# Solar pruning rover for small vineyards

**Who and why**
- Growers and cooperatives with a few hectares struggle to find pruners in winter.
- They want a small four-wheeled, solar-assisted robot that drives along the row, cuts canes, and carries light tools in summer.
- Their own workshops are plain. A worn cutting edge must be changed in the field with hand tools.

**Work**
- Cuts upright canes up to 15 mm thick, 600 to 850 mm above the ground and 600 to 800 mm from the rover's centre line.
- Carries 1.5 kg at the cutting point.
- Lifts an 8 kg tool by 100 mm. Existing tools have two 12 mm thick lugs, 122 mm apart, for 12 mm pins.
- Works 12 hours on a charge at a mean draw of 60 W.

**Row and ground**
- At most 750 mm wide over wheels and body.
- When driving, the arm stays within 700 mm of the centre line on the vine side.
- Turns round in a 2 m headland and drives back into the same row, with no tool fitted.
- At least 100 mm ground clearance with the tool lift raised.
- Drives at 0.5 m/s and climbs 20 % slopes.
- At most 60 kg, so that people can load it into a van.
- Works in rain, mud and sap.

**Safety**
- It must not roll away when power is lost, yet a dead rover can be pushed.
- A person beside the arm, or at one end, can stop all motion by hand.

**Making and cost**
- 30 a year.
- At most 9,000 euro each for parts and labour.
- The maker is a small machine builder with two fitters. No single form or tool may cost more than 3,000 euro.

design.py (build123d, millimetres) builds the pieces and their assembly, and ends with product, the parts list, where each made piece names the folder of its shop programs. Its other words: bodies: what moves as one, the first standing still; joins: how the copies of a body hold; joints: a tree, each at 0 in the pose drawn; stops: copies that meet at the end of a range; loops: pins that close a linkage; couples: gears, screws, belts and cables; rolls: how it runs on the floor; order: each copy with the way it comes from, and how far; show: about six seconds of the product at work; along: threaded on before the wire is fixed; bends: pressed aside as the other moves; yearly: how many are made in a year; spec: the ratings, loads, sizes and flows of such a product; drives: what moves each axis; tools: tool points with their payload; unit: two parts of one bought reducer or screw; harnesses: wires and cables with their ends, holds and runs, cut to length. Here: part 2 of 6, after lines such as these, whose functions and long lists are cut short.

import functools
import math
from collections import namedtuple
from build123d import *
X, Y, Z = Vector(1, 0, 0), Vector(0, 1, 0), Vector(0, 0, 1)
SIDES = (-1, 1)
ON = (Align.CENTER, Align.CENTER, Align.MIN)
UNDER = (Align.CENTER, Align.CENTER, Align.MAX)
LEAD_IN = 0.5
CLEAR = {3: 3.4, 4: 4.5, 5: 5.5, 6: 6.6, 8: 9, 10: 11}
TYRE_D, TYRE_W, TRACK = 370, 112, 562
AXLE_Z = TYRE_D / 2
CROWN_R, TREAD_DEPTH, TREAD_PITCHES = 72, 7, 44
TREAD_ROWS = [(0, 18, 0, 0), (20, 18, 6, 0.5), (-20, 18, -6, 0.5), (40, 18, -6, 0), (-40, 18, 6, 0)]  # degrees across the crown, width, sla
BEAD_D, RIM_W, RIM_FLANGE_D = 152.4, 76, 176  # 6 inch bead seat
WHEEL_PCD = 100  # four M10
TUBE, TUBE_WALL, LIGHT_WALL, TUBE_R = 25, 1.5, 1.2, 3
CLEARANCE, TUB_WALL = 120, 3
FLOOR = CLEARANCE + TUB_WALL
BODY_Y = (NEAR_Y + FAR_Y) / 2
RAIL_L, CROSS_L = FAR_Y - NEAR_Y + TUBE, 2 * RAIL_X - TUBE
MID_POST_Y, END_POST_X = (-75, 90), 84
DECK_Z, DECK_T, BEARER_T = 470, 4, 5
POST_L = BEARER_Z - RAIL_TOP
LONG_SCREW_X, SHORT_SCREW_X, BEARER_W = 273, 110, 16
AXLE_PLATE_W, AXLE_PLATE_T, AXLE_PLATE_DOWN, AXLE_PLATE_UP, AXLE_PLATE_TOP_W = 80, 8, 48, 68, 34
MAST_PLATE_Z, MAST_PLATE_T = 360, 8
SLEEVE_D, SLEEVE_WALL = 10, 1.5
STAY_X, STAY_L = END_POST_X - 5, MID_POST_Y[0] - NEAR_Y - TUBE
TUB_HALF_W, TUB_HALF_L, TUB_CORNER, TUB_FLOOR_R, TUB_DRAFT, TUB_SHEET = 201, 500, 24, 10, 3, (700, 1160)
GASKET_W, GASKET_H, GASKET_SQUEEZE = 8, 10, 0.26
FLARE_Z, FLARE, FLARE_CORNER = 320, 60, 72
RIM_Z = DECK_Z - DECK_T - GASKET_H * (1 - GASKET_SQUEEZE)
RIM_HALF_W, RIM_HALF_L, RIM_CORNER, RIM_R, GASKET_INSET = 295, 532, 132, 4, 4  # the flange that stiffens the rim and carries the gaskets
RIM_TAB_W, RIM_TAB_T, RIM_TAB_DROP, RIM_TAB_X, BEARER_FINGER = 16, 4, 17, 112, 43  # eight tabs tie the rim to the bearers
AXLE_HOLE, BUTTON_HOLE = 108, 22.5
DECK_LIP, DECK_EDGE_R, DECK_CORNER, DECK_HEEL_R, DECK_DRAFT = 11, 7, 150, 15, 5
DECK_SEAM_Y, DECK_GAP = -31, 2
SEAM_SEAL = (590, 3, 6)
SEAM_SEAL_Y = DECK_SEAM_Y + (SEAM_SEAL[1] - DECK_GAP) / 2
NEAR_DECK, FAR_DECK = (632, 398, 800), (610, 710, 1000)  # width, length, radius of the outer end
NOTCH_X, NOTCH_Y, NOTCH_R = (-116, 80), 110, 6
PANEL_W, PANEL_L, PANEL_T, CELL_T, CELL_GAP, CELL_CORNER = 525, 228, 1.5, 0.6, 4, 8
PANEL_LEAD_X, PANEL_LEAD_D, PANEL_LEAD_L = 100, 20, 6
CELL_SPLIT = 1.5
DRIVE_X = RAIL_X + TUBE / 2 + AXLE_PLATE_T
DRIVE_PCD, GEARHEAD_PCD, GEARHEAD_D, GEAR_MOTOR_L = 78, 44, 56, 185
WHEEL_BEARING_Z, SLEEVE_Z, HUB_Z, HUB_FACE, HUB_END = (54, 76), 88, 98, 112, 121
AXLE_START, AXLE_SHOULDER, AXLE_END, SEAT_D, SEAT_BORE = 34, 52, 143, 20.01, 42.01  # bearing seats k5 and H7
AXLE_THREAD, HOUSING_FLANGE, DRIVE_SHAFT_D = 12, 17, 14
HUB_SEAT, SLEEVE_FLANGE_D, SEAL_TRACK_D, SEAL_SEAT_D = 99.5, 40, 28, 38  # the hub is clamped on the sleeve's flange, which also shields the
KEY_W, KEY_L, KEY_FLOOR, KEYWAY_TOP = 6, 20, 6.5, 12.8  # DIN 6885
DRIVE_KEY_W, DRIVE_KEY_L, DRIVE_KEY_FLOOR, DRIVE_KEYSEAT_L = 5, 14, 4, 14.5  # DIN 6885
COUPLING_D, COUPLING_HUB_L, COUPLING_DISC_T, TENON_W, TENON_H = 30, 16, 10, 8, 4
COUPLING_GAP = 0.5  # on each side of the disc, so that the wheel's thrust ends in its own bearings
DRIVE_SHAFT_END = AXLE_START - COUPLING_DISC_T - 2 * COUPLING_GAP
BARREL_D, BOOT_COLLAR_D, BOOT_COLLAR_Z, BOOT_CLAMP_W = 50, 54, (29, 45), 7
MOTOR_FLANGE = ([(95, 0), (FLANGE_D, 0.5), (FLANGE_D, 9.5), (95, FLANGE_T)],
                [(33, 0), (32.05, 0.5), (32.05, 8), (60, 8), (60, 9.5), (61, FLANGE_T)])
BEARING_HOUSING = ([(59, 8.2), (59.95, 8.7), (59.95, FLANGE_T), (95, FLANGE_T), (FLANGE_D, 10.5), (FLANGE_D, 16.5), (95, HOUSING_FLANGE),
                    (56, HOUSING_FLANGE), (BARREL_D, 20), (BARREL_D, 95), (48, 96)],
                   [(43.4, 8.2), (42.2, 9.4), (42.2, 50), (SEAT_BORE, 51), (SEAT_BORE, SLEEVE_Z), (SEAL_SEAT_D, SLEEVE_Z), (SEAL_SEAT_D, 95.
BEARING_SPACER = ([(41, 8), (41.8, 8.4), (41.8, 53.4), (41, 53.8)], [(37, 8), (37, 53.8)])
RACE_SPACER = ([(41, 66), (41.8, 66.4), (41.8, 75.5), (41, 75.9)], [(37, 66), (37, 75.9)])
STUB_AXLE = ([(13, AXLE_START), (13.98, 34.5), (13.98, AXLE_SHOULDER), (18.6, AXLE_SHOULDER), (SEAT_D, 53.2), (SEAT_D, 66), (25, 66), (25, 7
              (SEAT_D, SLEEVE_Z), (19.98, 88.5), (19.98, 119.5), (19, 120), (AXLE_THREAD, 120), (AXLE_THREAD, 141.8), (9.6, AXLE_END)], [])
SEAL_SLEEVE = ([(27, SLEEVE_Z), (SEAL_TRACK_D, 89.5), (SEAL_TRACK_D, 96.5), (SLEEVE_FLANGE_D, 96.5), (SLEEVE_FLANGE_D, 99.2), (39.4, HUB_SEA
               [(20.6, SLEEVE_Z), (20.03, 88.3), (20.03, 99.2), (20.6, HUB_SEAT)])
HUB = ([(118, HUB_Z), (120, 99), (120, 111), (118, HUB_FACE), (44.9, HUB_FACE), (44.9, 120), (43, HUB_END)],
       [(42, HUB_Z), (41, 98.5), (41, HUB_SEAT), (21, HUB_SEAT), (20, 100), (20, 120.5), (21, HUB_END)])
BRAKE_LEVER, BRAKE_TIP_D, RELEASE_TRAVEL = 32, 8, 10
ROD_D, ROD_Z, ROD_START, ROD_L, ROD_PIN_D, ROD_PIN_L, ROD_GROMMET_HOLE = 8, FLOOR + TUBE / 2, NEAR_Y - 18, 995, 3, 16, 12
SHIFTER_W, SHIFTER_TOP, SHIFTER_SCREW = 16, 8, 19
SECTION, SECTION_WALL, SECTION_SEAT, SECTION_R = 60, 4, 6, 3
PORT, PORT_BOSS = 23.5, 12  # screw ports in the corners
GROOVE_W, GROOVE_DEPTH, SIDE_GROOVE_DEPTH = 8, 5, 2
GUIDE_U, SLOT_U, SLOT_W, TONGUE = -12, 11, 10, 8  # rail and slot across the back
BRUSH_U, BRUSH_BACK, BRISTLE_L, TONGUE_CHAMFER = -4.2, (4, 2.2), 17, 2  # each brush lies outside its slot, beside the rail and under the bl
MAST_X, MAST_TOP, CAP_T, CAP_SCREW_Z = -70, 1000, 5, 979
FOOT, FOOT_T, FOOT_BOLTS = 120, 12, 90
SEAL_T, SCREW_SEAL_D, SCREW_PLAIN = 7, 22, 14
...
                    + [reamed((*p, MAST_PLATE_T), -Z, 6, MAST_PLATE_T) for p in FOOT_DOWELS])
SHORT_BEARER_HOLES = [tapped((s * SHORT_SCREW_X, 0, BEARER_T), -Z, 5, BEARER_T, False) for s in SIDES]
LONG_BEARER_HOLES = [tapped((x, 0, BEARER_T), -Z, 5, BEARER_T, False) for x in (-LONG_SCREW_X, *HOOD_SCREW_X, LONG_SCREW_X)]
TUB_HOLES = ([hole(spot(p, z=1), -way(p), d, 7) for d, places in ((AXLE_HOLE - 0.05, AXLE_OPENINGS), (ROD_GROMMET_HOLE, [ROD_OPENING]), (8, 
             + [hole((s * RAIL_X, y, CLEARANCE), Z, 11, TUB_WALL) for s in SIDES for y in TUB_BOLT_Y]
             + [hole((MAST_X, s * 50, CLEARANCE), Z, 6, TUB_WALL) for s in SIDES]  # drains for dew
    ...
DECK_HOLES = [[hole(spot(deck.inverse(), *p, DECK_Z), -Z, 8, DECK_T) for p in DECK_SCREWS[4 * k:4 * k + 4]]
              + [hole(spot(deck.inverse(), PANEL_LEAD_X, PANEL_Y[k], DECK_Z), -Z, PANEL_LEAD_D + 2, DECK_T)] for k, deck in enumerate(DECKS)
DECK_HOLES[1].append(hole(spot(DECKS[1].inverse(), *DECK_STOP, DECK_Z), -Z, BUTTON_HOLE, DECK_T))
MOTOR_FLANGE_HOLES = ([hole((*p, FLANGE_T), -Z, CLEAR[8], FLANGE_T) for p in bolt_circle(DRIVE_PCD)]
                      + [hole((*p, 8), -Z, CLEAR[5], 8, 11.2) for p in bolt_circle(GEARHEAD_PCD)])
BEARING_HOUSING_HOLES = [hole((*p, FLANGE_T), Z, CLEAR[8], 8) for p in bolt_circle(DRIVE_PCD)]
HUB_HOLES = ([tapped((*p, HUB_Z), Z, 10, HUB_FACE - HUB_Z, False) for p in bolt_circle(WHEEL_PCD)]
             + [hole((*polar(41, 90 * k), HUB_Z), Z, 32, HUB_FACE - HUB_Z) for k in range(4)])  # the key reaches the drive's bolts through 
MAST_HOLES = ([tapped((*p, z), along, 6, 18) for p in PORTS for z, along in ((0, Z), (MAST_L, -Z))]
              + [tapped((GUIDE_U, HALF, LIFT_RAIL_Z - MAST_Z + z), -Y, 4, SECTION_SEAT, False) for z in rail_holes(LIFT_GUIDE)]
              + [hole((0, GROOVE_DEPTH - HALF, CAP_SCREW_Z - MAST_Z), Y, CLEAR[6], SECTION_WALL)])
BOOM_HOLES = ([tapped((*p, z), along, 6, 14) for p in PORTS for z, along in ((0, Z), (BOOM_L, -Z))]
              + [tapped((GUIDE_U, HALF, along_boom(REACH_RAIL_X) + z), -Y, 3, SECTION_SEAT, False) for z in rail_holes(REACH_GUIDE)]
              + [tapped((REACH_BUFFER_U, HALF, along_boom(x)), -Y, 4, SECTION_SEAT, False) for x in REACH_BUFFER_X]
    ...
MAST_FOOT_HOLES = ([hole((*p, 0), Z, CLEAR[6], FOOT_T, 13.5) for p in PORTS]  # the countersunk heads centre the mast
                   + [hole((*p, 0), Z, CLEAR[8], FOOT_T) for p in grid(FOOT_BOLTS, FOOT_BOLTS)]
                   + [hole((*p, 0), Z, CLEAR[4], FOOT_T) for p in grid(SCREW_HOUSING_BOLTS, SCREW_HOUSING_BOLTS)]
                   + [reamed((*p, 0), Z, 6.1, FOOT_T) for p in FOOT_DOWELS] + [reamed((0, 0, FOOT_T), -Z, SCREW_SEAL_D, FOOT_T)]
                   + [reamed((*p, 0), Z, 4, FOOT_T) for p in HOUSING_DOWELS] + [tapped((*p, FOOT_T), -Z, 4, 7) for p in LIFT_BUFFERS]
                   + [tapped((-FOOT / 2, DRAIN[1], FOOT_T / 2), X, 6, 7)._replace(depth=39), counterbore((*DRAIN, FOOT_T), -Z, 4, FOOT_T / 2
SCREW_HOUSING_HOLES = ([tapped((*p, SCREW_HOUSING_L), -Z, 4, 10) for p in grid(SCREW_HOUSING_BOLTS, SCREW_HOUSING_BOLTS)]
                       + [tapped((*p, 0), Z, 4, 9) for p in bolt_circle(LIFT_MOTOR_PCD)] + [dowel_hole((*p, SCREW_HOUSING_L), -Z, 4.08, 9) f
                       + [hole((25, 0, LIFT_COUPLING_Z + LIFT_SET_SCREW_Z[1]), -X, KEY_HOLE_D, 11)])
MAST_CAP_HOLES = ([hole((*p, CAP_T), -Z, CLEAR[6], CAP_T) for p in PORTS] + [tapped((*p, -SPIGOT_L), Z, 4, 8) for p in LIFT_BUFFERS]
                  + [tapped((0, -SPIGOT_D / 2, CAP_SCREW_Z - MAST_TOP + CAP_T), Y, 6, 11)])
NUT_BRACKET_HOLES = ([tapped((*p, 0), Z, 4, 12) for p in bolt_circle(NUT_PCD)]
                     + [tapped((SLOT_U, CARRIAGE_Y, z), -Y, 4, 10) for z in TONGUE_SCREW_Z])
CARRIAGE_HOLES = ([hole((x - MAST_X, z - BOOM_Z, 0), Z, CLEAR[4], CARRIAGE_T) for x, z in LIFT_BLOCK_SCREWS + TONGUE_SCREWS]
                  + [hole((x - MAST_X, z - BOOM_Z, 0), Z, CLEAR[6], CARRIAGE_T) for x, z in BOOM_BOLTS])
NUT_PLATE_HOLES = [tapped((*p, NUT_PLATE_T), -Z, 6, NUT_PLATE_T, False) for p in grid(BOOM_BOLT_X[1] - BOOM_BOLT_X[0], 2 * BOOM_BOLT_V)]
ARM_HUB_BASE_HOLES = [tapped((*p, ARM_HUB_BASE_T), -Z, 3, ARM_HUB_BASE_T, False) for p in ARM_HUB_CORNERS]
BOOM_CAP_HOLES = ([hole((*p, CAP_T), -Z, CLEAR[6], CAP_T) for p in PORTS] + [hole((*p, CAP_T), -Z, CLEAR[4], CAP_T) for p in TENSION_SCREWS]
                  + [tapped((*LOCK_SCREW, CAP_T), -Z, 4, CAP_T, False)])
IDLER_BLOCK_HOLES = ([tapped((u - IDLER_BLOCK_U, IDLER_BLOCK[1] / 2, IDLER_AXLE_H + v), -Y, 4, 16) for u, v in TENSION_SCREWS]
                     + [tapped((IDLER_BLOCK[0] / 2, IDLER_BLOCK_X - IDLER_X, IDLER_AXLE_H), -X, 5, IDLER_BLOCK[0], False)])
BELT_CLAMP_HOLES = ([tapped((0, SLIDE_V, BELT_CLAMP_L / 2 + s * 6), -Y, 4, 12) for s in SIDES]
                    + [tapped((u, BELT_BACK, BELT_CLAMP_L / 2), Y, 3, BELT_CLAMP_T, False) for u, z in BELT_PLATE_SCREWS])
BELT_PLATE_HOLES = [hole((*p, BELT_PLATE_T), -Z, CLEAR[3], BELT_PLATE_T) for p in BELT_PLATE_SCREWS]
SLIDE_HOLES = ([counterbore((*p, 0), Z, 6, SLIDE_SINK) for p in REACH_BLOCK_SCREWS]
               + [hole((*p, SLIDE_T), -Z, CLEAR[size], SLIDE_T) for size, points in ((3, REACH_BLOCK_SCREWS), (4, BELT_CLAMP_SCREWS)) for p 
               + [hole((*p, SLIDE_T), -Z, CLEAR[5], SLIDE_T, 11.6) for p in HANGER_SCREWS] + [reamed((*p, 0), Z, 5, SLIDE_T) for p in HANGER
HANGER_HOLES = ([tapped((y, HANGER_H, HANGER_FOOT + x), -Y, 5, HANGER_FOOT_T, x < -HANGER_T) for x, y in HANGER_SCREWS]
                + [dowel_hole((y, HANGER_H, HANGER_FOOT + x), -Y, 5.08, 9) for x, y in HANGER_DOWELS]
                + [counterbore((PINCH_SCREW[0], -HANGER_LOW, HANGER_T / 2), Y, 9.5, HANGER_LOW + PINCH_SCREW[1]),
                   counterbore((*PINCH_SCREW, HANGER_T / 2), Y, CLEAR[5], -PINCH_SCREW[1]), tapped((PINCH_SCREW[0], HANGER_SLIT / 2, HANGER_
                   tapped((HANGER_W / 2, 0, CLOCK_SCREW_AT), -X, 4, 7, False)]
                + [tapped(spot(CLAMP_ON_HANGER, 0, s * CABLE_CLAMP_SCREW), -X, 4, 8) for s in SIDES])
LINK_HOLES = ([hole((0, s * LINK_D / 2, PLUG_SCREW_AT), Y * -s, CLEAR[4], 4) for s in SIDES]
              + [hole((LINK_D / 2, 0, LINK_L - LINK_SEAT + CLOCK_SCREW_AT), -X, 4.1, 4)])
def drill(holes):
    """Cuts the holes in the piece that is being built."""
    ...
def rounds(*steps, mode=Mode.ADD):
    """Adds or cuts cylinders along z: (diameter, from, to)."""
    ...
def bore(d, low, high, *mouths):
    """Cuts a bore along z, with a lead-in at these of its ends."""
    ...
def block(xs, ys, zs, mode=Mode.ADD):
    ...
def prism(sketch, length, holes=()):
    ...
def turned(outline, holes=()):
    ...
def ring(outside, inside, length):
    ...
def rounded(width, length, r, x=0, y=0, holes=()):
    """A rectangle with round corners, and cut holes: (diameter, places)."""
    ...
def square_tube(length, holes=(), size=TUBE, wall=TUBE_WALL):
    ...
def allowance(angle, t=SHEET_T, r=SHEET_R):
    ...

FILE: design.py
def folded(blank, bends, t=SHEET_T, r=SHEET_R):
    """A blank bent along lines parallel to y: (x, angle), upward if positive. The strip at x = 0 stays flat."""
    flats, knees = [], []
    for side in SIDES:
        frame, start = Rot(0, 0, 90 - 90 * side), 0
        flat = frame * blank
        for x, angle in sorted((abs(x), a) for x, a in bends if x * side > 0) + [(1000, 0)]:
            end = x - allowance(angle, t, r) / 2
            strip = flat & Pos((start + end) / 2, 0) * Rectangle(end - start, 2000)
            flats += [frame * face for face in strip.faces()]
            if angle:
                edge, centre = strip.edges().sort_by(Axis.X)[-1], t + r if angle > 0 else -r
                knees.append((frame * Face.extrude(edge, Z * t), Axis(spot(frame, end, 0, centre), way(frame, Y * -angle)), abs(angle)))
                start = 2 * x - end
                frame = frame * Pos(end, 0, centre) * Rot(0, -angle, 0) * Pos(-start, 0, -centre)
    with BuildPart() as piece:
        for face in flats:
            extrude(face, t)
        for face, axis, angle in knees:
            revolve(face, axis, angle)
    return piece.part


# ---------------------------------------------------------------- frame
def make_frame_rail():
    return square_tube(RAIL_L, RAIL_HOLES)


def make_cross_tube():
    return square_tube(CROSS_L, CROSS_TUBE_HOLES)


def make_tie_tube():
    return square_tube(CROSS_L + 2 * TUBE, wall=LIGHT_WALL)


def make_post():
    return square_tube(POST_L, wall=LIGHT_WALL)


def make_hitch_post():
    return square_tube(POST_L, HITCH_POST_HOLES)


def make_crush_sleeve():
    return ring(SLEEVE_D, SLEEVE_D - 2 * SLEEVE_WALL, TUBE)


def make_hitch_stay():
    return ring(SLEEVE_D, SLEEVE_D - 2 * SLEEVE_WALL, STAY_L)


def axle_plate_blank():
    """The notches over and under the bore let the motor's leads and its brake lever pass."""
    half = [(AXLE_PLATE_W / 2, -AXLE_PLATE_DOWN), (AXLE_PLATE_W / 2, 32), (AXLE_PLATE_TOP_W / 2, 50), (AXLE_PLATE_TOP_W / 2, AXLE_PLATE_UP)]
    with BuildSketch() as outline:
        Polygon(*half, *[(-x, y) for x, y in half[::-1]], align=None)
        fillet(outline.vertices(), 6)
        Circle(GEARHEAD_D / 2 + 1, mode=Mode.SUBTRACT)
        with Locations(*[(0, s * (BRAKE_LEVER - 1)) for s in SIDES]):
            Circle(6, mode=Mode.SUBTRACT)
    return outline.sketch


def make_axle_plate():
    return prism(axle_plate_blank(), AXLE_PLATE_T, AXLE_PLATE_HOLES)


def mast_plate_blank():
    with BuildSketch() as outline:
        add(rounded(FOOT, MID_POST_Y[1] - MID_POST_Y[0], 6, y=sum(MID_POST_Y) / 2, holes=[(76, [(0, 0)])]))
        with GridLocations(0, 160, 1, 2):
            RectangleRounded(56, 60, 8, mode=Mode.SUBTRACT)
    return outline.sketch


def make_mast_plate():
    return prism(mast_plate_blank(), MAST_PLATE_T, MAST_PLATE_HOLES)


def bearer_blank(x, finger):
    """A bar with a finger at each end, under which a rim tab is welded."""
    side = BEARER_W / 2
    half = [(x + side, -side), (x + side, finger), (x - side, finger), (x - side, side)]
    with BuildSketch() as outline:
        Polygon(*half, *[(-u, v) for u, v in half[::-1]], align=None)
        fillet(outline.vertices(), 2)
    return outline.sketch


def long_bearer_blank():
    return bearer_blank(LONG_SCREW_X, BEARER_W / 2 + RIM_TAB_W)


def make_long_bearer():
    return prism(long_bearer_blank(), BEARER_T, LONG_BEARER_HOLES)


def short_bearer_blank():
    return bearer_blank(RIM_TAB_X, BEARER_FINGER)


def make_short_bearer():
    return prism(short_bearer_blank(), BEARER_T, SHORT_BEARER_HOLES)


def rim_tab_blank():
    return rounded(RIM_TAB_W, RIM_TAB_DROP + RIM_TAB_W / 2, 2, y=(RIM_TAB_DROP - RIM_TAB_W / 2) / 2)


def make_rim_tab():
    return prism(rim_tab_blank(), RIM_TAB_T, RIM_TAB_HOLES)


def make_receiver_arm():
    return square_tube(RECEIVER_ARM_L, size=RECEIVER_ARM, wall=LIGHT_WALL)


def actuator_lug_blank():
    with BuildSketch() as lug:
        Circle(10)
        Rectangle(LUG_L, 20, align=(Align.MIN, Align.CENTER))
        Circle(3.2, mode=Mode.SUBTRACT)
    return lug.sketch


def make_actuator_lug():
    return prism(actuator_lug_blank(), LEVER_T)


# ---------------------------------------------------------------- tub and decks
def tub_section(z, wall):
    """The tub's outline at a height, a wall's thickness inside its skin. It flares out over the tyres."""
    lean, (flare, rate) = math.tan(math.radians(TUB_DRAFT)), flare_at(z)
    grown, diagonal = lean * (z - CLEARANCE), math.sqrt(2) - 1
    side = wall * math.hypot(1, lean + FLARE * rate)
    corner = wall * math.hypot(1, lean + (FLARE / math.sqrt(2) - FLARE_CORNER * diagonal) * rate)
    radius = TUB_CORNER + grown + FLARE_CORNER * flare - ((side + wall) / math.sqrt(2) - corner) / diagonal
    return Pos(0, BODY_Y, z) * rounded(2 * (TUB_HALF_W + grown + FLARE * flare - side), 2 * (TUB_HALF_L + grown - wall), radius)


def rim_outline(z, inset):
    return Pos(0, BODY_Y, z) * rounded(2 * (RIM_HALF_W - inset), 2 * (RIM_HALF_L - inset), RIM_CORNER - inset)


@functools.cache
def tub_body(wall):
    """The solid within the tub's outer skin, or within its inner one, with the flange as yet untrimmed."""
    ledge = RIM_Z - TUB_WALL + wall
    with BuildPart() as body:
        loft([tub_section(z, wall) for z in (CLEARANCE + wall, FLARE_Z)])
        fillet(body.edges().group_by(Axis.Z)[0], TUB_FLOOR_R - wall)
        loft([tub_section(FLARE_Z + (RIM_Z + 2 - FLARE_Z) * k / 8, wall) for k in range(9)])
        with Locations((0, BODY_Y, ledge)):
            Box(*TUB_SHEET, 20, align=ON)
        flange = body.faces().filter_by(Plane.XY).sort_by(Axis.Z)[1]
        fillet(flange.inner_wires()[0].edges(), RIM_R + wall)
    return body.part


def make_tub():
    with BuildPart() as tub:
        add(tub_body(0))
        add(tub_body(TUB_WALL), mode=Mode.SUBTRACT)
        extrude(rim_outline(0, 0), DECK_Z, mode=Mode.INTERSECT)
        drill(TUB_HOLES)
    return tub.part


def deck_section(size, z, wall):
    width, length, nose = size
    inset = wall + (z + DECK_LIP) * math.tan(math.radians(DECK_DRAFT))
    with BuildSketch(Plane.XY.offset(z)) as outline:
        with Locations((0, inset)):
            Rectangle(width - 2 * inset, length + 10, align=(Align.CENTER, Align.MIN))
        with Locations((0, length - nose)):
            Circle(nose - inset, mode=Mode.INTERSECT)
        fillet(outline.vertices().group_by(Axis.Y)[-1], DECK_CORNER - inset)
        fillet(outline.vertices().group_by(Axis.Y)[0], DECK_HEEL_R - inset)
    return outline.sketch


def deck_body(size, wall, depth=DECK_LIP):
    with BuildPart() as body:
        loft([deck_section(size, z, wall) for z in (-depth, -wall)])
        fillet(body.edges().group_by(Axis.Z)[-1], DECK_EDGE_R - wall)
    return body.part


def make_near_deck():
    with BuildPart() as deck:
        add(deck_body(NEAR_DECK, 0))
        add(deck_body(NEAR_DECK, DECK_T), mode=Mode.SUBTRACT)
        drill(DECK_HOLES[0])
    return deck.part


def deck_notch():
    return rounded(NOTCH_X[1] - NOTCH_X[0], 2 * (NOTCH_Y - DECKS[1].position.Y), NOTCH_R, sum(NOTCH_X) / 2)


def make_far_deck():
    with BuildPart() as deck:
        add(deck_body(FAR_DECK, 0))
        add(deck_body(FAR_DECK, DECK_T), mode=Mode.SUBTRACT)
        extrude(deck_notch(), 2 * DECK_LIP, both=True, mode=Mode.SUBTRACT)
        drill(DECK_HOLES[1])
    return deck.part


def make_deck_gasket(side):
    foot, lip = RIM_Z - GASKET_H * GASKET_SQUEEZE, DECK_GAP / 2 + DECK_T + 0.2
    with BuildPart() as gasket:
        extrude(rim_outline(foot, GASKET_INSET), GASKET_H)
        extrude(rim_outline(foot, GASKET_INSET + GASKET_W), GASKET_H, mode=Mode.SUBTRACT)
        block((-TRACK, TRACK), (DECK_SEAM_Y - lip, DECK_SEAM_Y + lip), (DECK_Z - DECK_LIP, DECK_Z), Mode.SUBTRACT)  # its ends are pared, and run on under the lip
        block((-TRACK, TRACK), (DECK_SEAM_Y - lip, DECK_SEAM_Y + lip), (RIM_Z - GASKET_H, RIM_Z - 0.3), Mode.SUBTRACT)
        split(bisect_by=Plane((0, SEAM_SEAL_Y + side * SEAM_SEAL[1] / 2, 0), z_dir=Y * side))
    return gasket.part


def hood_outline(gap):
    with BuildSketch() as outline:
        with Locations((sum(NOTCH_X) / 2, -HALF)):
            Rectangle(NOTCH_X[1] - NOTCH_X[0] - 2 * gap, NOTCH_Y + HALF - gap, align=(Align.CENTER, Align.MIN))
        fillet(outline.vertices().group_by(Axis.Y)[-1], NOTCH_R - gap)
    return outline.sketch


def make_hood_seal():
    with BuildPart() as seal:
        extrude(hood_outline(HOOD_GAP - HOOD_SEAL_T), DECK_T)
        extrude(hood_outline(HOOD_GAP), DECK_T, mode=Mode.SUBTRACT)
        for x, s in zip(NOTCH_X, SIDES):  # its ends turn down the hood's lip
            block((x - s * HOOD_GAP, x + s * (HOOD_SEAL_T - HOOD_GAP)), (-HALF, DECK_T + 1 - HALF), (DECK_T - DECK_LIP, 0))
        split(bisect_by=Plane((0, 1 - HALF, 0), z_dir=Y))
    return seal.part


def apron_blank():
    """Lies close round the mast, with a notch for the leads of the limit switches."""
    edge, groove, left, right = HALF + 7, HALF - SIDE_GROOVE_DEPTH, SWITCH_U - 1.6, UPPER_LEAD_U + 1.6
    side = [(HALF, -HALF), (HALF, -GROOVE_W / 2), (groove, -GROOVE_W / 2), (groove, GROOVE_W / 2), (HALF, GROOVE_W / 2), (HALF, HALF)]
    notch = [(left, HALF), (left, HALF + 3.2), (right, HALF + 3.2), (right, HALF)]
    with BuildSketch() as outline:
        Polygon((edge, -HALF), (edge, edge + 2), (-edge, edge + 2), (-edge, -HALF), *[(-x, y) for x, y in side], *notch, *side[::-1], align=None)
    return outline.sketch


def make_mast_apron():
    return prism(Pos(APRON) * apron_blank(), APRON_T)


def make_strip(size):
    with BuildPart() as strip:
        Box(*size, align=ON)
    return strip.part


def make_cable_hood():
    """Fills the deck's notch round the mast, and lifts the arm's glands clear of standing water."""
    width, length, x, y = HOOD_X[1] - HOOD_X[0], HOOD_Y[1] - HOOD_Y[0], sum(HOOD_X) / 2, sum(HOOD_Y) / 2
    with BuildPart() as hood:
        extrude(rounded(width, length, 12, x, y), HOOD_H)
        fillet(hood.edges().group_by(Axis.Z)[-1], 8)
        extrude(hood_outline(HOOD_GAP), DECK_T)
        block((NOTCH_X[0] + HOOD_GAP, NOTCH_X[1] - HOOD_GAP), (-HALF, DECK_T - HALF), (DECK_T - DECK_LIP, 0))  # lip against the seam's seal
        extrude(rounded(width - 2 * HOOD_WALL, length - 2 * HOOD_WALL, 9, x, y), HOOD_H - 5, mode=Mode.SUBTRACT)
        block((MAST_X - HALF - 3, MAST_X + HALF + 3), (-HALF, HALF + 3.5), (-DECK_LIP, DECK_T), Mode.SUBTRACT)
        block((NOTCH_X[0] + 5, NOTCH_X[0] + 9), (DECK_T - HALF, 50), (-6, 0))  # rib beside the mast
        drill([hole((x, HOOD_Y[1], GLAND_Z), -Y, 16.4, HOOD_WALL) for x in GLAND_X])
        drill([hole((x, MID_POST_Y[1], 0), Z, 6.5, DECK_T) for x in HOOD_SCREW_X])
    return hood.part


def make_solar_panel():
    with BuildPart() as panel:
        extrude(rounded(PANEL_W + CELL_GAP, PANEL_L + CELL_GAP, 3), PANEL_T)
        with Locations((PANEL_LEAD_X, 0)):
            rounds((PANEL_LEAD_D, -PANEL_LEAD_L, 0))  # potted lead-out
    return panel.part


def make_solar_cells():
    with BuildPart() as cells:
        with BuildSketch() as outline:
            with GridLocations(PANEL_W / 5, PANEL_L / 2, 5, 2):
                Rectangle(PANEL_W / 5 - CELL_GAP, PANEL_L / 2 - CELL_GAP)
            chamfer(outline.vertices(), CELL_CORNER)
            with GridLocations(0, PANEL_L / 2, 1, 2):  # each cell is cut in two
                Rectangle(PANEL_W, CELL_SPLIT, mode=Mode.SUBTRACT)
        extrude(amount=CELL_T)
        with GridLocations(0, PANEL_L / 4, 1, 4):  # ribbons from cell to cell
            Box(PANEL_W - CELL_GAP, 2, CELL_T + 0.2, align=ON)
        with Locations(*[(s * (PANEL_W / 2 - 2 * CELL_CORNER), k * PANEL_L / 4) for k, s in ((-1, -1), (0, 1), (1, -1))]):  # and from row to row
            Box(2, 2 * CELL_GAP, CELL_T, align=ON)
    return cells.part


# ---------------------------------------------------------------- wheels and their drives
def crown_point(r, angle):
    radial, across = polar(r, angle)
    return TYRE_D / 2 - CROWN_R + radial, across


def tyre_section(wall):
    crown = CROWN_R - TREAD_DEPTH - wall
    shoulder, bead = crown_point(crown, 50), (RIM_FLANGE_D / 2 + wall / 3, RIM_W / 2 - wall)
    with BuildSketch(Plane.XZ) as section:
        with BuildLine():
            ThreePointArc(crown_point(crown, -50), crown_point(crown, 0), shoulder)
            flank = [ThreePointArc(shoulder, (124, TYRE_W / 2 - wall), bead), Line(bead, (BEAD_D / 2, bead[1]))]
            mirror(flank, Plane.XZ)
            Line((BEAD_D / 2, bead[1]), (BEAD_D / 2, -bead[1]))
        make_face()
    return section.sketch


def tread_block(angle, width, slant):
    radial, across = crown_point(CROWN_R, angle)
    out, length = Vector(polar(1, angle)[0], 0, polar(1, angle)[1]), 0.62 * 2 * math.pi * radial / TREAD_PITCHES
    with BuildPart() as knob:
        with BuildSketch(Plane((radial - 0.2, 0, across), Y, out)):
            Polygon(*[(u * length / 2 + v * slant / 2, v * width / 2) for u, v in ((-1, -1), (1, -1), (1, 1), (-1, 1))], align=None)
        extrude(amount=-TREAD_DEPTH - 3)
    return knob.part


def make_tyre():
    blocks = [(tread_block(*row), stagger) for *row, stagger in TREAD_ROWS]
    with BuildPart() as tyre:
        revolve(tyre_section(0), Axis.Z)
        revolve(tyre_section(6), Axis.Z, mode=Mode.SUBTRACT)
        add([Rot(0, 0, (k + stagger + 0.1) * 360 / TREAD_PITCHES) * knob for knob, stagger in blocks for k in range(TREAD_PITCHES)], clean=False)
    return tyre.part


def make_rim():
    disc = DRIVE_X + HUB_FACE - TRACK / 2
    with BuildPart() as rim:
        rounds((BEAD_D, -RIM_W / 2, RIM_W / 2), (RIM_FLANGE_D, RIM_W / 2, RIM_W / 2 + 1.5), (RIM_FLANGE_D, -RIM_W / 2 - 1.5, -RIM_W / 2))
        rounds((BEAD_D - 3, -RIM_W, disc), (BEAD_D - 3, disc + 3, RIM_W), (45.2, 0, RIM_W), mode=Mode.SUBTRACT)
        drill([hole((*p, disc), Z, CLEAR[10], 3) for p in bolt_circle(WHEEL_PCD)])
        with Locations(on((BEAD_D / 2 - 1, 0, disc + 12), -X)):
            rounds((8, 0, 22))  # valve
    return rim.part


def make_motor_flange():
    return turned(MOTOR_FLANGE, MOTOR_FLANGE_HOLES)


def make_bearing_housing():
    return turned(BEARING_HOUSING, BEARING_HOUSING_HOLES)


def make_bearing_spacer():
    return turned(BEARING_SPACER)


def make_race_spacer():
    return turned(RACE_SPACER)


def make_seal_sleeve():
    return turned(SEAL_SLEEVE)


KEY_SEAT = on((KEY_FLOOR, 0, HUB_SEAT + LEAD_IN + KEY_L / 2), X, Z)
# The ends of the motor's shaft and of the axle, each with its z into the shaft and its x toward the key
SHAFT_ENDS = [on((0, 0, DRIVE_SHAFT_END), -Z, Y), on((0, 0, AXLE_START), Z, X)]


def drive_keyseat():
    with BuildPart() as seat:
        with BuildSketch(Plane((DRIVE_KEY_FLOOR, 0, 0), Z, X)):
            SlotCenterToCenter(2 * DRIVE_KEYSEAT_L, DRIVE_KEY_W)
        extrude(amount=DRIVE_KEY_W)
    return seat.part


def make_wheel_motor_shaft():
    with BuildPart() as shaft:
        rounds((DRIVE_SHAFT_D, -9.9, DRIVE_SHAFT_END))
        add(SHAFT_ENDS[0] * drive_keyseat(), mode=Mode.SUBTRACT)
    return shaft.part


def make_coupling_hub():
    with BuildPart() as hub:
        rounds((COUPLING_D, -TENON_H, COUPLING_HUB_L))
        for s in SIDES:
            block((s * TENON_W / 2, s * COUPLING_D), (-COUPLING_D, COUPLING_D), (-TENON_H, 0), Mode.SUBTRACT)
        bore(DRIVE_SHAFT_D, -TENON_H, COUPLING_HUB_L, COUPLING_HUB_L)
        block((0, DRIVE_KEY_FLOOR + DRIVE_KEY_W + 0.3), (-DRIVE_KEY_W / 2, DRIVE_KEY_W / 2), (0, COUPLING_HUB_L), Mode.SUBTRACT)
        drill([hole((COUPLING_D / 2, 0, COUPLING_HUB_L / 2), -X, 4, 6)])
    return hub.part


def make_coupling_disc():
    with BuildPart() as disc:
        rounds((COUPLING_D, DRIVE_SHAFT_END + COUPLING_GAP, AXLE_START - COUPLING_GAP))
        with Locations(*SHAFT_ENDS):
            Box(TENON_W, 2 * COUPLING_D, TENON_H + COUPLING_GAP, align=UNDER, mode=Mode.SUBTRACT)
    return disc.part


def make_stub_axle():
    with BuildPart() as axle:
        add(turned(STUB_AXLE))
        with BuildSketch(KEY_SEAT):
            SlotCenterToCenter(KEY_L, KEY_W)
        extrude(amount=KEY_W, mode=Mode.SUBTRACT)
        add(SHAFT_ENDS[1] * drive_keyseat(), mode=Mode.SUBTRACT)
    return axle.part


def make_wheel_hub():
    with BuildPart() as hub:
        add(turned(HUB, HUB_HOLES))
        block((0, KEYWAY_TOP), (-KEY_W / 2, KEY_W / 2), (HUB_Z, HUB_END), Mode.SUBTRACT)
    return hub.part


def d_shaft(d, flat, low, high, flat_from):
    with BuildPart() as shaft:
        rounds((d, low, high))
        block((flat, d), (-d, d), (flat_from, high), Mode.SUBTRACT)
    return shaft.part


def make_coupling(d, length, shaft, flat, web):
    """Two hubs, each with a D-bore and a set screw, and the spider between them."""
    with BuildPart() as coupling:
        rounds((d, 0, web - 3), (d - 2, web - 3, web + 3), (d, web + 3, length))
        add([d_shaft(shaft, flat, 0, web - 0.7, 0), d_shaft(shaft, flat, web + 0.7, length, 0)], mode=Mode.SUBTRACT)
        drill([hole((d / 2, 0, z), -X, 3, d / 2) for z in LIFT_SET_SCREW_Z])
    return coupling.part


def make_wheel_gear_motor():
    with BuildPart() as motor:
        rounds((32, 0, 4), (GEARHEAD_D, -61.5, 0), (52, -153.5, -61.5), (54, -GEAR_MOTOR_L, -153.5))  # boss, gearhead, motor, brake and encoder
        rounds((DRIVE_SHAFT_D + 0.1, -10, 4), (8.1, -GEAR_MOTOR_L, 10 - GEAR_MOTOR_L), mode=Mode.SUBTRACT)
        drill([hole((*p, 0), -Z, 5, 10) for p in bolt_circle(GEARHEAD_PCD)])
    return motor.part


def make_brake_lever():
    """Turns the cam that lifts the brake's armature, and rests in a detent at each end."""
    with BuildPart() as lever:
        with BuildSketch(Plane.XY.offset(-GEAR_MOTOR_L - 6)):
            Rectangle(5, BRAKE_LEVER, align=(Align.CENTER, Align.MAX))
            with Locations((0, -BRAKE_LEVER)):
                Circle(BRAKE_TIP_D / 2)
        extrude(amount=4)
        rounds((14, -GEAR_MOTOR_L - 6, -GEAR_MOTOR_L - 0.1), (8, -GEAR_MOTOR_L - 6, 9.9 - GEAR_MOTOR_L))
    return lever.part


def make_release_rod():
    with BuildPart() as rod:
        rounds((ROD_D, 0, ROD_L))
        drill(RELEASE_ROD_HOLES)
    return rod.part


def make_release_fork():
    """Takes the levers of two motors; its foot slides on the tub's floor and keeps it upright."""
    side, floor, tip = (-SHIFTER_W / 2, SHIFTER_W / 2), FLOOR + 0.1 - ROD_Z, AXLE_Z - BRAKE_LEVER - ROD_Z
    length, gap = (-11, SHIFTER_SCREW + 7), BRAKE_TIP_D / 2 + 0.15
    with BuildPart() as fork:
        block(side, length, (floor, SHIFTER_TOP))
        block(side, (length[0], -length[0]), (floor, tip + 5))
        block((-SHIFTER_W, SHIFTER_W), length, (floor, floor + 3))
        block(side, (-gap, gap), (tip - 7, tip + 5), Mode.SUBTRACT)
        chamfer(fork.edges().filter_by(Axis.Z).filter_by_position(Axis.Y, -gap - 1, gap + 1), 0.8)
        drill([hole((0, length[1], 0), -Y, ROD_D + 0.2, 40, ROD_D + 2), hole((0, SHIFTER_SCREW, SHIFTER_TOP), -Z, CLEAR[3], SHIFTER_TOP - floor)])
    return fork.part


def make_release_knob():
    with BuildPart() as knob:
        rounds((25, 12, 21))
        fillet(knob.edges().filter_by(GeomType.CIRCLE), 4)
        rounds((12, 0, 12), (5, -10, 0))
    return knob.part


def make_axle_boot():
    """Its groove takes the tub's wall, its collar the bearing housing; the fold between them lets the tub grow."""
    half = AXLE_HOLE / 2
    groove = [(half - 2.5, -5.5), (half, -5.5), (half + 1.5, -TUB_WALL), (half, -TUB_WALL), (half, 0), (half + 4, 0), (half + 4, 1.5), (half - 1, 3)]
    fold = [(half - 1, 17.6), (42.5, 30.3), (34.5, 21.6), (20, 21.6), (20, 20), (35.2, 20), (42.5, 28), (half - 2.5, 17)]
    with BuildPart() as boot:
        with BuildSketch(Plane.XZ):
            Polygon(*groove, *fold, align=None)
        revolve(axis=Axis.Z)
        with Locations(AXLE_OPENINGS[0].inverse() * AXLES[0]):
            rounds((BOOT_COLLAR_D, *BOOT_COLLAR_Z))
            rounds((BARREL_D - 0.2, *BOOT_COLLAR_Z), mode=Mode.SUBTRACT)
    return boot.part


def make_shaft_seal(shaft, seat):
    return turned(([(seat - 1, 0), (seat, 0.7), (seat, SEAL_T - 0.7), (seat - 1, SEAL_T)],
                   [(seat - 3, 0), (seat - 3, 5), (shaft + 3.5, 5), (shaft + 3.5, 1), (shaft + 2, 1), (shaft, 2.5), (shaft + 2, 5), (shaft + 2, SEAL_T)]))


# ---------------------------------------------------------------- mast and lift
def arm_section():
    inner, boss = HALF - SECTION_WALL, HALF - PORT_BOSS
    rib, floor = GROOVE_W / 2 + 3, GROOVE_DEPTH + SECTION_WALL - HALF
    room = [(rib, floor), (rib, -inner), (boss, -inner), (boss, -boss), (inner, -boss), (inner, boss), (boss, boss), (boss, HALF - SECTION_SEAT)]
    with BuildSketch() as section:
        RectangleRounded(SECTION, SECTION, SECTION_R)
        corners = set(section.vertices())
        Polygon(*room, *[(-u, v) for u, v in room[::-1]], align=None, mode=Mode.SUBTRACT)
        with Locations((0, -HALF)):
            Rectangle(GROOVE_W, 2 * GROOVE_DEPTH, mode=Mode.SUBTRACT)
        with Locations((-HALF, 0), (HALF, 0)):
            Rectangle(2 * SIDE_GROOVE_DEPTH, GROOVE_W, mode=Mode.SUBTRACT)
        fillet([v for v in section.vertices() if all(v.distance_to(c) > 0.1 for c in corners)], 0.4)
        with Locations(*PORTS):
            Circle(2.5, mode=Mode.SUBTRACT)
    return section.sketch


def slotted_arm(length, slot, holes):
    with BuildPart() as arm:
        extrude(arm_section(), length, dir=Z)
        with BuildSketch(Plane((SLOT_U, HALF, sum(slot) / 2), Z, Y)):
            SlotCenterToCenter(slot[1] - slot[0], SLOT_W)
        extrude(amount=-SECTION_SEAT - 1, mode=Mode.SUBTRACT)
        drill(holes)
    return arm.part


def make_mast():
    return slotted_arm(MAST_L, MAST_SLOT, MAST_HOLES)


def make_boom():
    with BuildPart() as boom:
        add(slotted_arm(BOOM_L, BOOM_SLOT, BOOM_HOLES))
        with BuildSketch(Plane((-HALF, 0, along_boom(WINDOW_X)), Z, X)):
            SlotOverall(WINDOW_L, WINDOW_W)
        extrude(amount=SECTION_WALL, mode=Mode.SUBTRACT)
    return boom.part


COLLAR_SETBACK = SECTION_R + COLLAR_T - allowance(90, COLLAR_T, SECTION_R) / 2
COLLAR_BENDS = [(s * (HALF + 0.1 + COLLAR_T - COLLAR_SETBACK), 90) for s in SIDES]


def collar_blank():
    return rounded(2 * (COLLAR_BENDS[1][0] + COLLAR_DEPTH - COLLAR_SETBACK), COLLAR_H, 2)


def make_mast_collar():
    """A flashing, bedded in sealant, over the joint of mast and apron."""
    return folded(collar_blank(), COLLAR_BENDS, COLLAR_T, SECTION_R)


def make_drain_elbow():
    with BuildPart() as elbow:
        add(make_nut(0, 10, 4))
        rounds((6, -5, 0), (12.8, 4, 19.4))
        with Locations(on((0, 0, ELBOW_HEIGHT), X)):
            rounds((12, 0, ELBOW_REACH - 2.5), (10, 0, ELBOW_REACH))
            rounds((3, 0, 4), (DRAIN_HOSE_D + 0.2, 4, ELBOW_REACH), mode=Mode.SUBTRACT)
        rounds((3.5, -5, ELBOW_HEIGHT + 2), mode=Mode.SUBTRACT)
    return elbow.part


def make_grommet(seat, bore_d):
    top = TUB_WALL + 2
    return turned(([(seat + 3, -2), (seat + 5, -1), (seat + 5, 0), (seat, 0), (seat, TUB_WALL), (seat + 2, TUB_WALL), (seat - 1, top)], [(bore_d, -2), (bore_d, top)]))


def mast_foot_blank():
    return rounded(FOOT, FOOT, 10)

def make_mast_foot():
    return prism(mast_foot_blank(), FOOT_T, MAST_FOOT_HOLES)


def make_screw_housing():
    return turned(SCREW_HOUSING, SCREW_HOUSING_HOLES)


def make_bearing_collar():
    return turned(BEARING_COLLAR)


def cap_blank():
    return rounded(SECTION, SECTION, SECTION_R)


CAP_BORES = [(22, 8), (14, 10.5)]  # diameter, depth: the floating bearing's H7 seat, and room for the screw's end


def make_mast_cap():
    with BuildPart() as cap:
        extrude(cap_blank(), CAP_T)
        rounds((SPIGOT_D, -SPIGOT_L, 0))
        chamfer(cap.edges().sort_by(Axis.Z)[0], LEAD_IN)
        for d, depth in CAP_BORES:
            bore(d, -SPIGOT_L, depth - SPIGOT_L, -SPIGOT_L)
        drill(MAST_CAP_HOLES)
    return cap.part


NUT_SEAT = NUT_D + 0.2
TONGUE_EDGE_U, TONGUE_EDGE_V = SLOT_U - TONGUE / 2, (26, CARRIAGE_Y + 8)


def nut_bracket_outline():
    left, right = SLOT_U - TONGUE / 2, SLOT_U + TONGUE / 2
    with BuildSketch() as outline:
        Polygon((-20, -16), (20, -16), (20, 7), (right, 17), (right, CARRIAGE_Y), (left, CARRIAGE_Y), (left, 16), (-20, 16), align=None)
        fillet(outline.vertices().filter_by_position(Axis.Y, -20, 20), 6.5)
    return outline.sketch


def make_nut_bracket():
    with BuildPart() as bracket:
        extrude(nut_bracket_outline(), NUT_BRACKET_H)
        bore(NUT_SEAT, 0, NUT_BRACKET_H, 0)
        for z, inward in ((0, Z), (NUT_BRACKET_H, -Z)):  # chamfers that part the bristles
            with BuildSketch(Plane((TONGUE_EDGE_U - 1, sum(TONGUE_EDGE_V) / 2, z), Y, inward)):
                SlotCenterToCenter(TONGUE_EDGE_V[1] - TONGUE_EDGE_V[0], 2 * TONGUE_CHAMFER + 2)
            extrude(amount=TONGUE_CHAMFER + 0.5, taper=45, mode=Mode.SUBTRACT)
        drill(NUT_BRACKET_HOLES)
    return bracket.part


def carriage_blank():
    left, low = CARRIAGE_LEFT - MAST_X, CARRIAGE_LOW - BOOM_Z
    with BuildSketch() as outline:
        Polygon((-HALF - 1, low), (HALF - 6, low), (HALF - 6, HALF), (left, HALF), (left, -HALF), (-HALF - 1, -HALF), align=None)
        fillet(outline.vertices(), 6)
    return outline.sketch


def make_carriage_plate():
    return prism(carriage_blank(), CARRIAGE_T, CARRIAGE_HOLES)


def make_ball_screw():
    with BuildPart() as screw:
        rounds((12, 0, SCREW_L), (10, -34, 0), (8, -51, -34), (8, SCREW_L, SCREW_L + 9))
        block((LIFT_SHAFT_FLAT, 5), (-5, 5), (-51, -36), Mode.SUBTRACT)
    return screw.part


def make_ball_nut():
    with BuildPart() as nut:
        rounds((40, -NUT_FLANGE_T, 0))
        Box(40, 30, NUT_FLANGE_T, align=UNDER, mode=Mode.INTERSECT)
        rounds((NUT_D, 0, 30))
        rounds((12.1, -NUT_FLANGE_T, 30), mode=Mode.SUBTRACT)
        drill([hole((*p, 0), -Z, CLEAR[4], NUT_FLANGE_T) for p in bolt_circle(NUT_PCD)])
    return nut.part


def make_lift_motor():
    with BuildPart() as motor:
        extrude(rounded(42, 42, 4, holes=[(CLEAR[4], bolt_circle(LIFT_MOTOR_PCD))]), -5)
        rounds((29.97, 0, 2.5), (38, -LIFT_MOTOR_L, -5))
        rounds((8.1, -10, 2.5), mode=Mode.SUBTRACT)
    return motor.part


def guide_section(guide, play):
    w, waist, h = guide.width / 2 + play, 0.4 * guide.width + play, guide.high
    half = [(w, -play), (w, 0.45 * h), (waist, 0.58 * h), (waist, 0.68 * h), (w, 0.8 * h), (w, h + play)]
    with BuildSketch(Plane.YZ) as section:
        Polygon(*half, *[(-y, z) for y, z in half[::-1]], align=None)
    return section.sketch


def make_guide_rail(guide):
    with BuildPart() as rail:
        extrude(guide_section(guide, 0), guide.length / 2, both=True)
        with Locations(*[(x, 0, guide.high) for x in rail_holes(guide)]):
            CounterBoreHole(guide.screw / 2 + 0.25, guide.head / 2, guide.sink)
    return rail.part


def make_guide_block(guide):
    with BuildPart() as runner:
        with Locations((0, 0, guide.gap)):
            Box(guide.steel_l, guide.block_w, guide.top - guide.gap, align=ON)
            Box(guide.block_l, guide.block_w - 1, guide.top - guide.gap - 0.5, align=ON)  # end caps with wipers
        extrude(guide_section(guide, 0.05), guide.block_l, both=True, mode=Mode.SUBTRACT)
        drill([hole((*p, guide.top), -Z, guide.screw, guide.deep) for p in grid(guide.holes_x, guide.holes_y)])
    return runner.part


def make_buffer(d):
    with BuildPart() as buffer:
        rounds((d, 0, BUFFER_H))
        fillet(buffer.edges().sort_by(Axis.Z)[-1], 1)
        rounds((4, -6, 0))
    return buffer.part


def make_buffer_post():
    with BuildPart() as post:
        add(make_nut(0, 10, BUFFER_POST_L))
        rounds((4, -6, 0))
        rounds((4, BUFFER_POST_L - 8, BUFFER_POST_L), mode=Mode.SUBTRACT)
    return post.part


def make_brush(span, parted_at, parted_l):
    """A brush strip whose bristles lie across the slot, with room to bend round the tongue."""
    root = BRUSH_U + BRUSH_BACK[0]
    with BuildPart() as brush:
        block((BRUSH_U, root), (HALF, HALF + BRUSH_BACK[1]), span)
        block((root, root + BRISTLE_L), (HALF + 0.2, HALF + 0.8), span)
        block((SLOT_U - SLOT_W / 2, HALF), (HALF, HALF + 1), (parted_at - parted_l / 2 - 1, parted_at + parted_l / 2 + 1), Mode.SUBTRACT)  # the parted bristles are a gap
    return brush.part


# ---------------------------------------------------------------- boom and reach
def nut_plate_blank():
    return rounded(BOOM_BOLT_X[1] - BOOM_BOLT_X[0] + 16, 32, 4)


def make_nut_plate():
    return prism(nut_plate_blank(), NUT_PLATE_T, NUT_PLATE_HOLES)


def make_boom_cap():
    return prism(cap_blank(), CAP_T, BOOM_CAP_HOLES)


def boom_cover_blank():
    return rounded(*BOOM_COVER, 2, holes=[(CLEAR[3], BOOM_COVER_SCREWS)])


def make_boom_cover():
    return prism(boom_cover_blank(), BOOM_COVER_T)


def make_idler_block():
    with BuildPart() as idler_block:
        Box(*IDLER_BLOCK, align=ON)
        drill(IDLER_BLOCK_HOLES)
    return idler_block.part


def make_pulley(shaft, hub):
    with BuildPart() as pulley:
        with BuildSketch():
            Circle(PULLEY_D / 2)
            with PolarLocations(PULLEY_D / 2 - 0.3, PULLEY_TEETH):
                Circle(0.95, mode=Mode.SUBTRACT)
        extrude(amount=5.2, both=True)
        rounds((23, 5.2, 6.4), (23, -6.4, -5.2), (14, 6.4, 6.4 + hub), (9, -6.8, -6.4))
        rounds((shaft, -7, 7 + hub), mode=Mode.SUBTRACT)
        if hub > 6:
            drill([hole((7, 0, 10), -X, 3, 7)])
    return pulley.part


def make_belt():
    with BuildPart() as belt:  # its teeth, which lie in the grooves of the pulleys and the belt plate, are left off
        with BuildSketch():
            SlotCenterToCenter(PULLEY_X - IDLER_X, 2 * BELT_BACK)
            SlotCenterToCenter(PULLEY_X - IDLER_X, PULLEY_D, mode=Mode.SUBTRACT)
        extrude(amount=BELT_W / 2, both=True)
    return belt.part


BELT_CLAMP_PLAN = Plane((0, BELT_BACK, BELT_CLAMP_L / 2), X, Y)


def belt_tongue_outline():
    with BuildSketch(BELT_CLAMP_PLAN) as outline:
        Rectangle(TONGUE, BELT_CLAMP_L)
        chamfer(outline.vertices().group_by(Axis.X)[0], TONGUE_CHAMFER)  # these corners part the bristles
    return outline.sketch


def make_belt_clamp():
    with BuildPart() as clamp:
        block((-BELT_CLAMP_W / 2, BELT_CLAMP_W / 2), (BELT_BACK, BELT_BACK + BELT_CLAMP_T), (0, BELT_CLAMP_L))
        extrude(belt_tongue_outline(), SLIDE_V - BELT_BACK)
        drill(BELT_CLAMP_HOLES)
    return clamp.part


def belt_plate_blank():
    return rounded(23, BELT_CLAMP_L, 2)


def make_belt_plate():
    with BuildPart() as plate:
        extrude(belt_plate_blank(), BELT_PLATE_T)
        with BuildSketch(Plane.YZ):  # grooves for the belt's teeth
            with Locations(*[(y, 0) for y in BELT_GROOVES]):
                SlotOverall(2 * TOOTH_H, TOOTH_W, rotation=90)
        extrude(amount=BELT_CLAMP_W, both=True, mode=Mode.SUBTRACT)
        drill(BELT_PLATE_HOLES)
    return plate.part


def slide_blank():
    return rounded(SLIDE_X[1] - SLIDE_X[0], SECTION - 6, 3, (SLIDE_X[0] - SLIDE_X[1]) / 2)


def make_slide_plate():
    return prism(slide_blank(), SLIDE_T, SLIDE_HOLES)


def hanger_outline():
    side = HANGER_W / 2
    with BuildSketch() as outline:
        Polygon((-HANGER_LUG, -14), (-12, -HANGER_LOW), (12, -HANGER_LOW), (side, -10), (side, HANGER_H), (-side, HANGER_H), (-side, 32), (-HANGER_LUG, 18), align=None)
        fillet(outline.vertices().filter_by_position(Axis.Y, -HANGER_LOW, HANGER_H - 1), 10)
    return outline.sketch


def make_link_hanger():
    """The link stands on a shoulder, is clocked by a screw's tip, and is pinched across the slit."""
    with BuildPart() as hanger:
        extrude(hanger_outline(), HANGER_T)
        block((-HANGER_W / 2, HANGER_W / 2), (HANGER_H - HANGER_FOOT_T, HANGER_H), (0, HANGER_FOOT))
        bore(LINK_D, 0, LINK_SEAT, 0)
        bore(LINK_BORE, 0, HANGER_T)
        block((-HANGER_LUG, 0), (-HANGER_SLIT / 2, HANGER_SLIT / 2), (0, HANGER_T), Mode.SUBTRACT)
        drill(HANGER_HOLES)
    return hanger.part


def make_lower_link():
    with BuildPart() as link:
        add(ring(LINK_D, LINK_BORE, LINK_L))
        drill(LINK_HOLES)
    return link.part


def make_tube_insert():
    root, rib = LINK_BORE - 1, LINK_BORE + 1
    return turned(([(root, -11), (rib, -7), (root, -6), (rib, -3), (root, -2), (root, 0), (LINK_D, 0), (LINK_D, 2), (LINK_D - 2, 3)], []))


CABLE_SEATS = [Vector(0, k * CABLE_PITCH, d / 2) for k, d in ((-1, CABLE_D), (0, SHEAR_CABLE_D), (1, CABLE_D))]


def make_cable_clamp():
    """A saddle with three open grooves: two screws draw it down on the cables where they lie on the hanger."""
    with BuildPart() as clamp:
        extrude(rounded(12, 2 * CABLE_CLAMP_SCREW + 10, 3), CABLE_CLAMP_T)
        with BuildSketch(Plane.YZ):
            for seat in CABLE_SEATS:
                with Locations((seat.Y, 0)):
                    SlotCenterToCenter(2 * (seat.Z - CABLE_SQUEEZE), 2 * seat.Z, rotation=90)
        extrude(amount=6, both=True, mode=Mode.SUBTRACT)
        drill([hole((0, s * CABLE_CLAMP_SCREW, 0), Z, CLEAR[4], CABLE_CLAMP_T) for s in SIDES])
    return clamp.part


def make_reach_motor():
    with BuildPart() as motor:
        extrude(rounded(38, 52, 5, holes=[(CLEAR[4], REACH_MOTOR_SCREWS)]), -4)
        rounds((24.9, 0, 2), (36, -38, -4), (38, -REACH_MOTOR_L, -38))
        rounds((6.1, -10, 2), mode=Mode.SUBTRACT)
    return motor.part


BRACKET_SETBACK = BRACKET_R + BRACKET_T - allowance(90, BRACKET_T, BRACKET_R) / 2
BRACKET_BENDS = [(-BRACKET_SCREWS[0][0] - BRACKET_SETBACK, 90)]
BRACKET_STUDS = [(out, up - BRACKET_DROP) for out, up in ((68, 13), (42, -13), (94, -13))]  # out from the boom, up: the camera and two lamps


def camera_bracket_blank():
    root, half = BRACKET_BENDS[0][0] - BRACKET_SETBACK, BRACKET_H / 2
    with BuildSketch() as outline:
        Polygon((-8, -half), (root + 18, -half), (root + 30, -half - BRACKET_DROP), (root + BRACKET_L, -half - BRACKET_DROP),
                (root + BRACKET_L, half - BRACKET_DROP), (root + 50, half - BRACKET_DROP), (root + 18, half - 4), (-8, half - 4), align=None)
        fillet(outline.vertices(), 4)
        with Locations(*[(0, v) for x, v in BRACKET_SCREWS]):
            Circle(CLEAR[4] / 2, mode=Mode.SUBTRACT)
        with Locations(*[(root + out, up) for out, up in BRACKET_STUDS]):
            Circle(6.2, mode=Mode.SUBTRACT)
    return outline.sketch


def make_camera_bracket():
    return folded(camera_bracket_blank(), BRACKET_BENDS, BRACKET_T, BRACKET_R)


def make_boom_camera():
    with BuildPart() as camera:
        extrude(rounded(96, 24, 8), 24)
        rounds((12, -9, 0))
        with Locations((-35, 0), (35, 0)):
            rounds((16, 24, 28))
            rounds((11, 26, 28), mode=Mode.SUBTRACT)
    return camera.part


def make_lamp():
    return turned(([(12, -9), (12, 0), (20, 0), (25, 8), (25, 26), (21, 26), (21, 24)], []))


# Each kind of load has a socket of its own, so that no plug takes the wrong voltage: M12 to IEC 61076-2-111, M8 to IEC 61076-2-104
Socket = namedtuple("Socket", "name plug mouth thread pitch flats high")
POWER_SOCKET = Socket("Power socket", "M12 power 4", 12, 16, 1.5, 19, 9)
DRIVE_SOCKET, USB_SOCKET, LAMP_SOCKET = (Socket(f"{name} socket", f"M8 {poles}", 8, 10, 0.75, 13, 7) for name, poles in (("Drive", 4), ("Camera", 5), ("Lamp", 3)))
SOCKETS = (POWER_SOCKET, DRIVE_SOCKET, USB_SOCKET, LAMP_SOCKET)
POWER_PINS = (8.2, 1.8)  # circle and holes
HUB_PORTS = {name: (kind, (i * HUB_PORT_PITCH[0], j * HUB_PORT_PITCH[1])) for name, kind, i, j in (
    ("inner lamp", LAMP_SOCKET, -1, 1), ("outer lamp", LAMP_SOCKET, 0, 1), ("wrist", DRIVE_SOCKET, 1, 1),
    ("reach", DRIVE_SOCKET, -1, 0), ("supply", POWER_SOCKET, 0, 0), ("shears", POWER_SOCKET, 1, 0),
    ("computer", USB_SOCKET, -1, -1), ("boom camera", USB_SOCKET, 0, -1), ("tool camera", USB_SOCKET, 1, -1))}
ARM_HUB_HOLES = ([hole((*p, 0), Z, kind.thread + 0.5, ARM_HUB_WALL) for kind, p in HUB_PORTS.values()]
                 + [hole((*p, 0), Z, CLEAR[3], ARM_HUB_SIZE[2]) for p in ARM_HUB_CORNERS])


def arm_hub_outline(holes=()):
    return rounded(*ARM_HUB_SIZE[:2], ARM_HUB_R, holes=holes)


def arm_hub_pocket():
    return rounded(*[side - 2 * ARM_HUB_WALL for side in ARM_HUB_SIZE[:2]], ARM_HUB_POCKET_R)


def make_arm_hub():
    """A cup with the sockets in its floor; the board hangs on their pins."""
    with BuildPart() as hub:
        extrude(arm_hub_outline(), ARM_HUB_SIZE[2])
        extrude(Pos(0, 0, ARM_HUB_WALL) * arm_hub_pocket(), ARM_HUB_SIZE[2], mode=Mode.SUBTRACT)
        drill(ARM_HUB_HOLES)
    return hub.part


def arm_hub_base_blank():
    return arm_hub_outline([(CLEAR[4], ARM_HUB_SCREWS)])


def make_arm_hub_base():
    return prism(arm_hub_base_blank(), ARM_HUB_BASE_T, ARM_HUB_BASE_HOLES)


def arm_hub_gasket_blank():
    with BuildSketch() as outline:
        add(arm_hub_outline([(CLEAR[3], ARM_HUB_CORNERS)]))
        add(arm_hub_pocket(), mode=Mode.SUBTRACT)
    return outline.sketch


def make_arm_hub_gasket():
    return prism(arm_hub_gasket_blank(), ARM_HUB_GASKET_T)
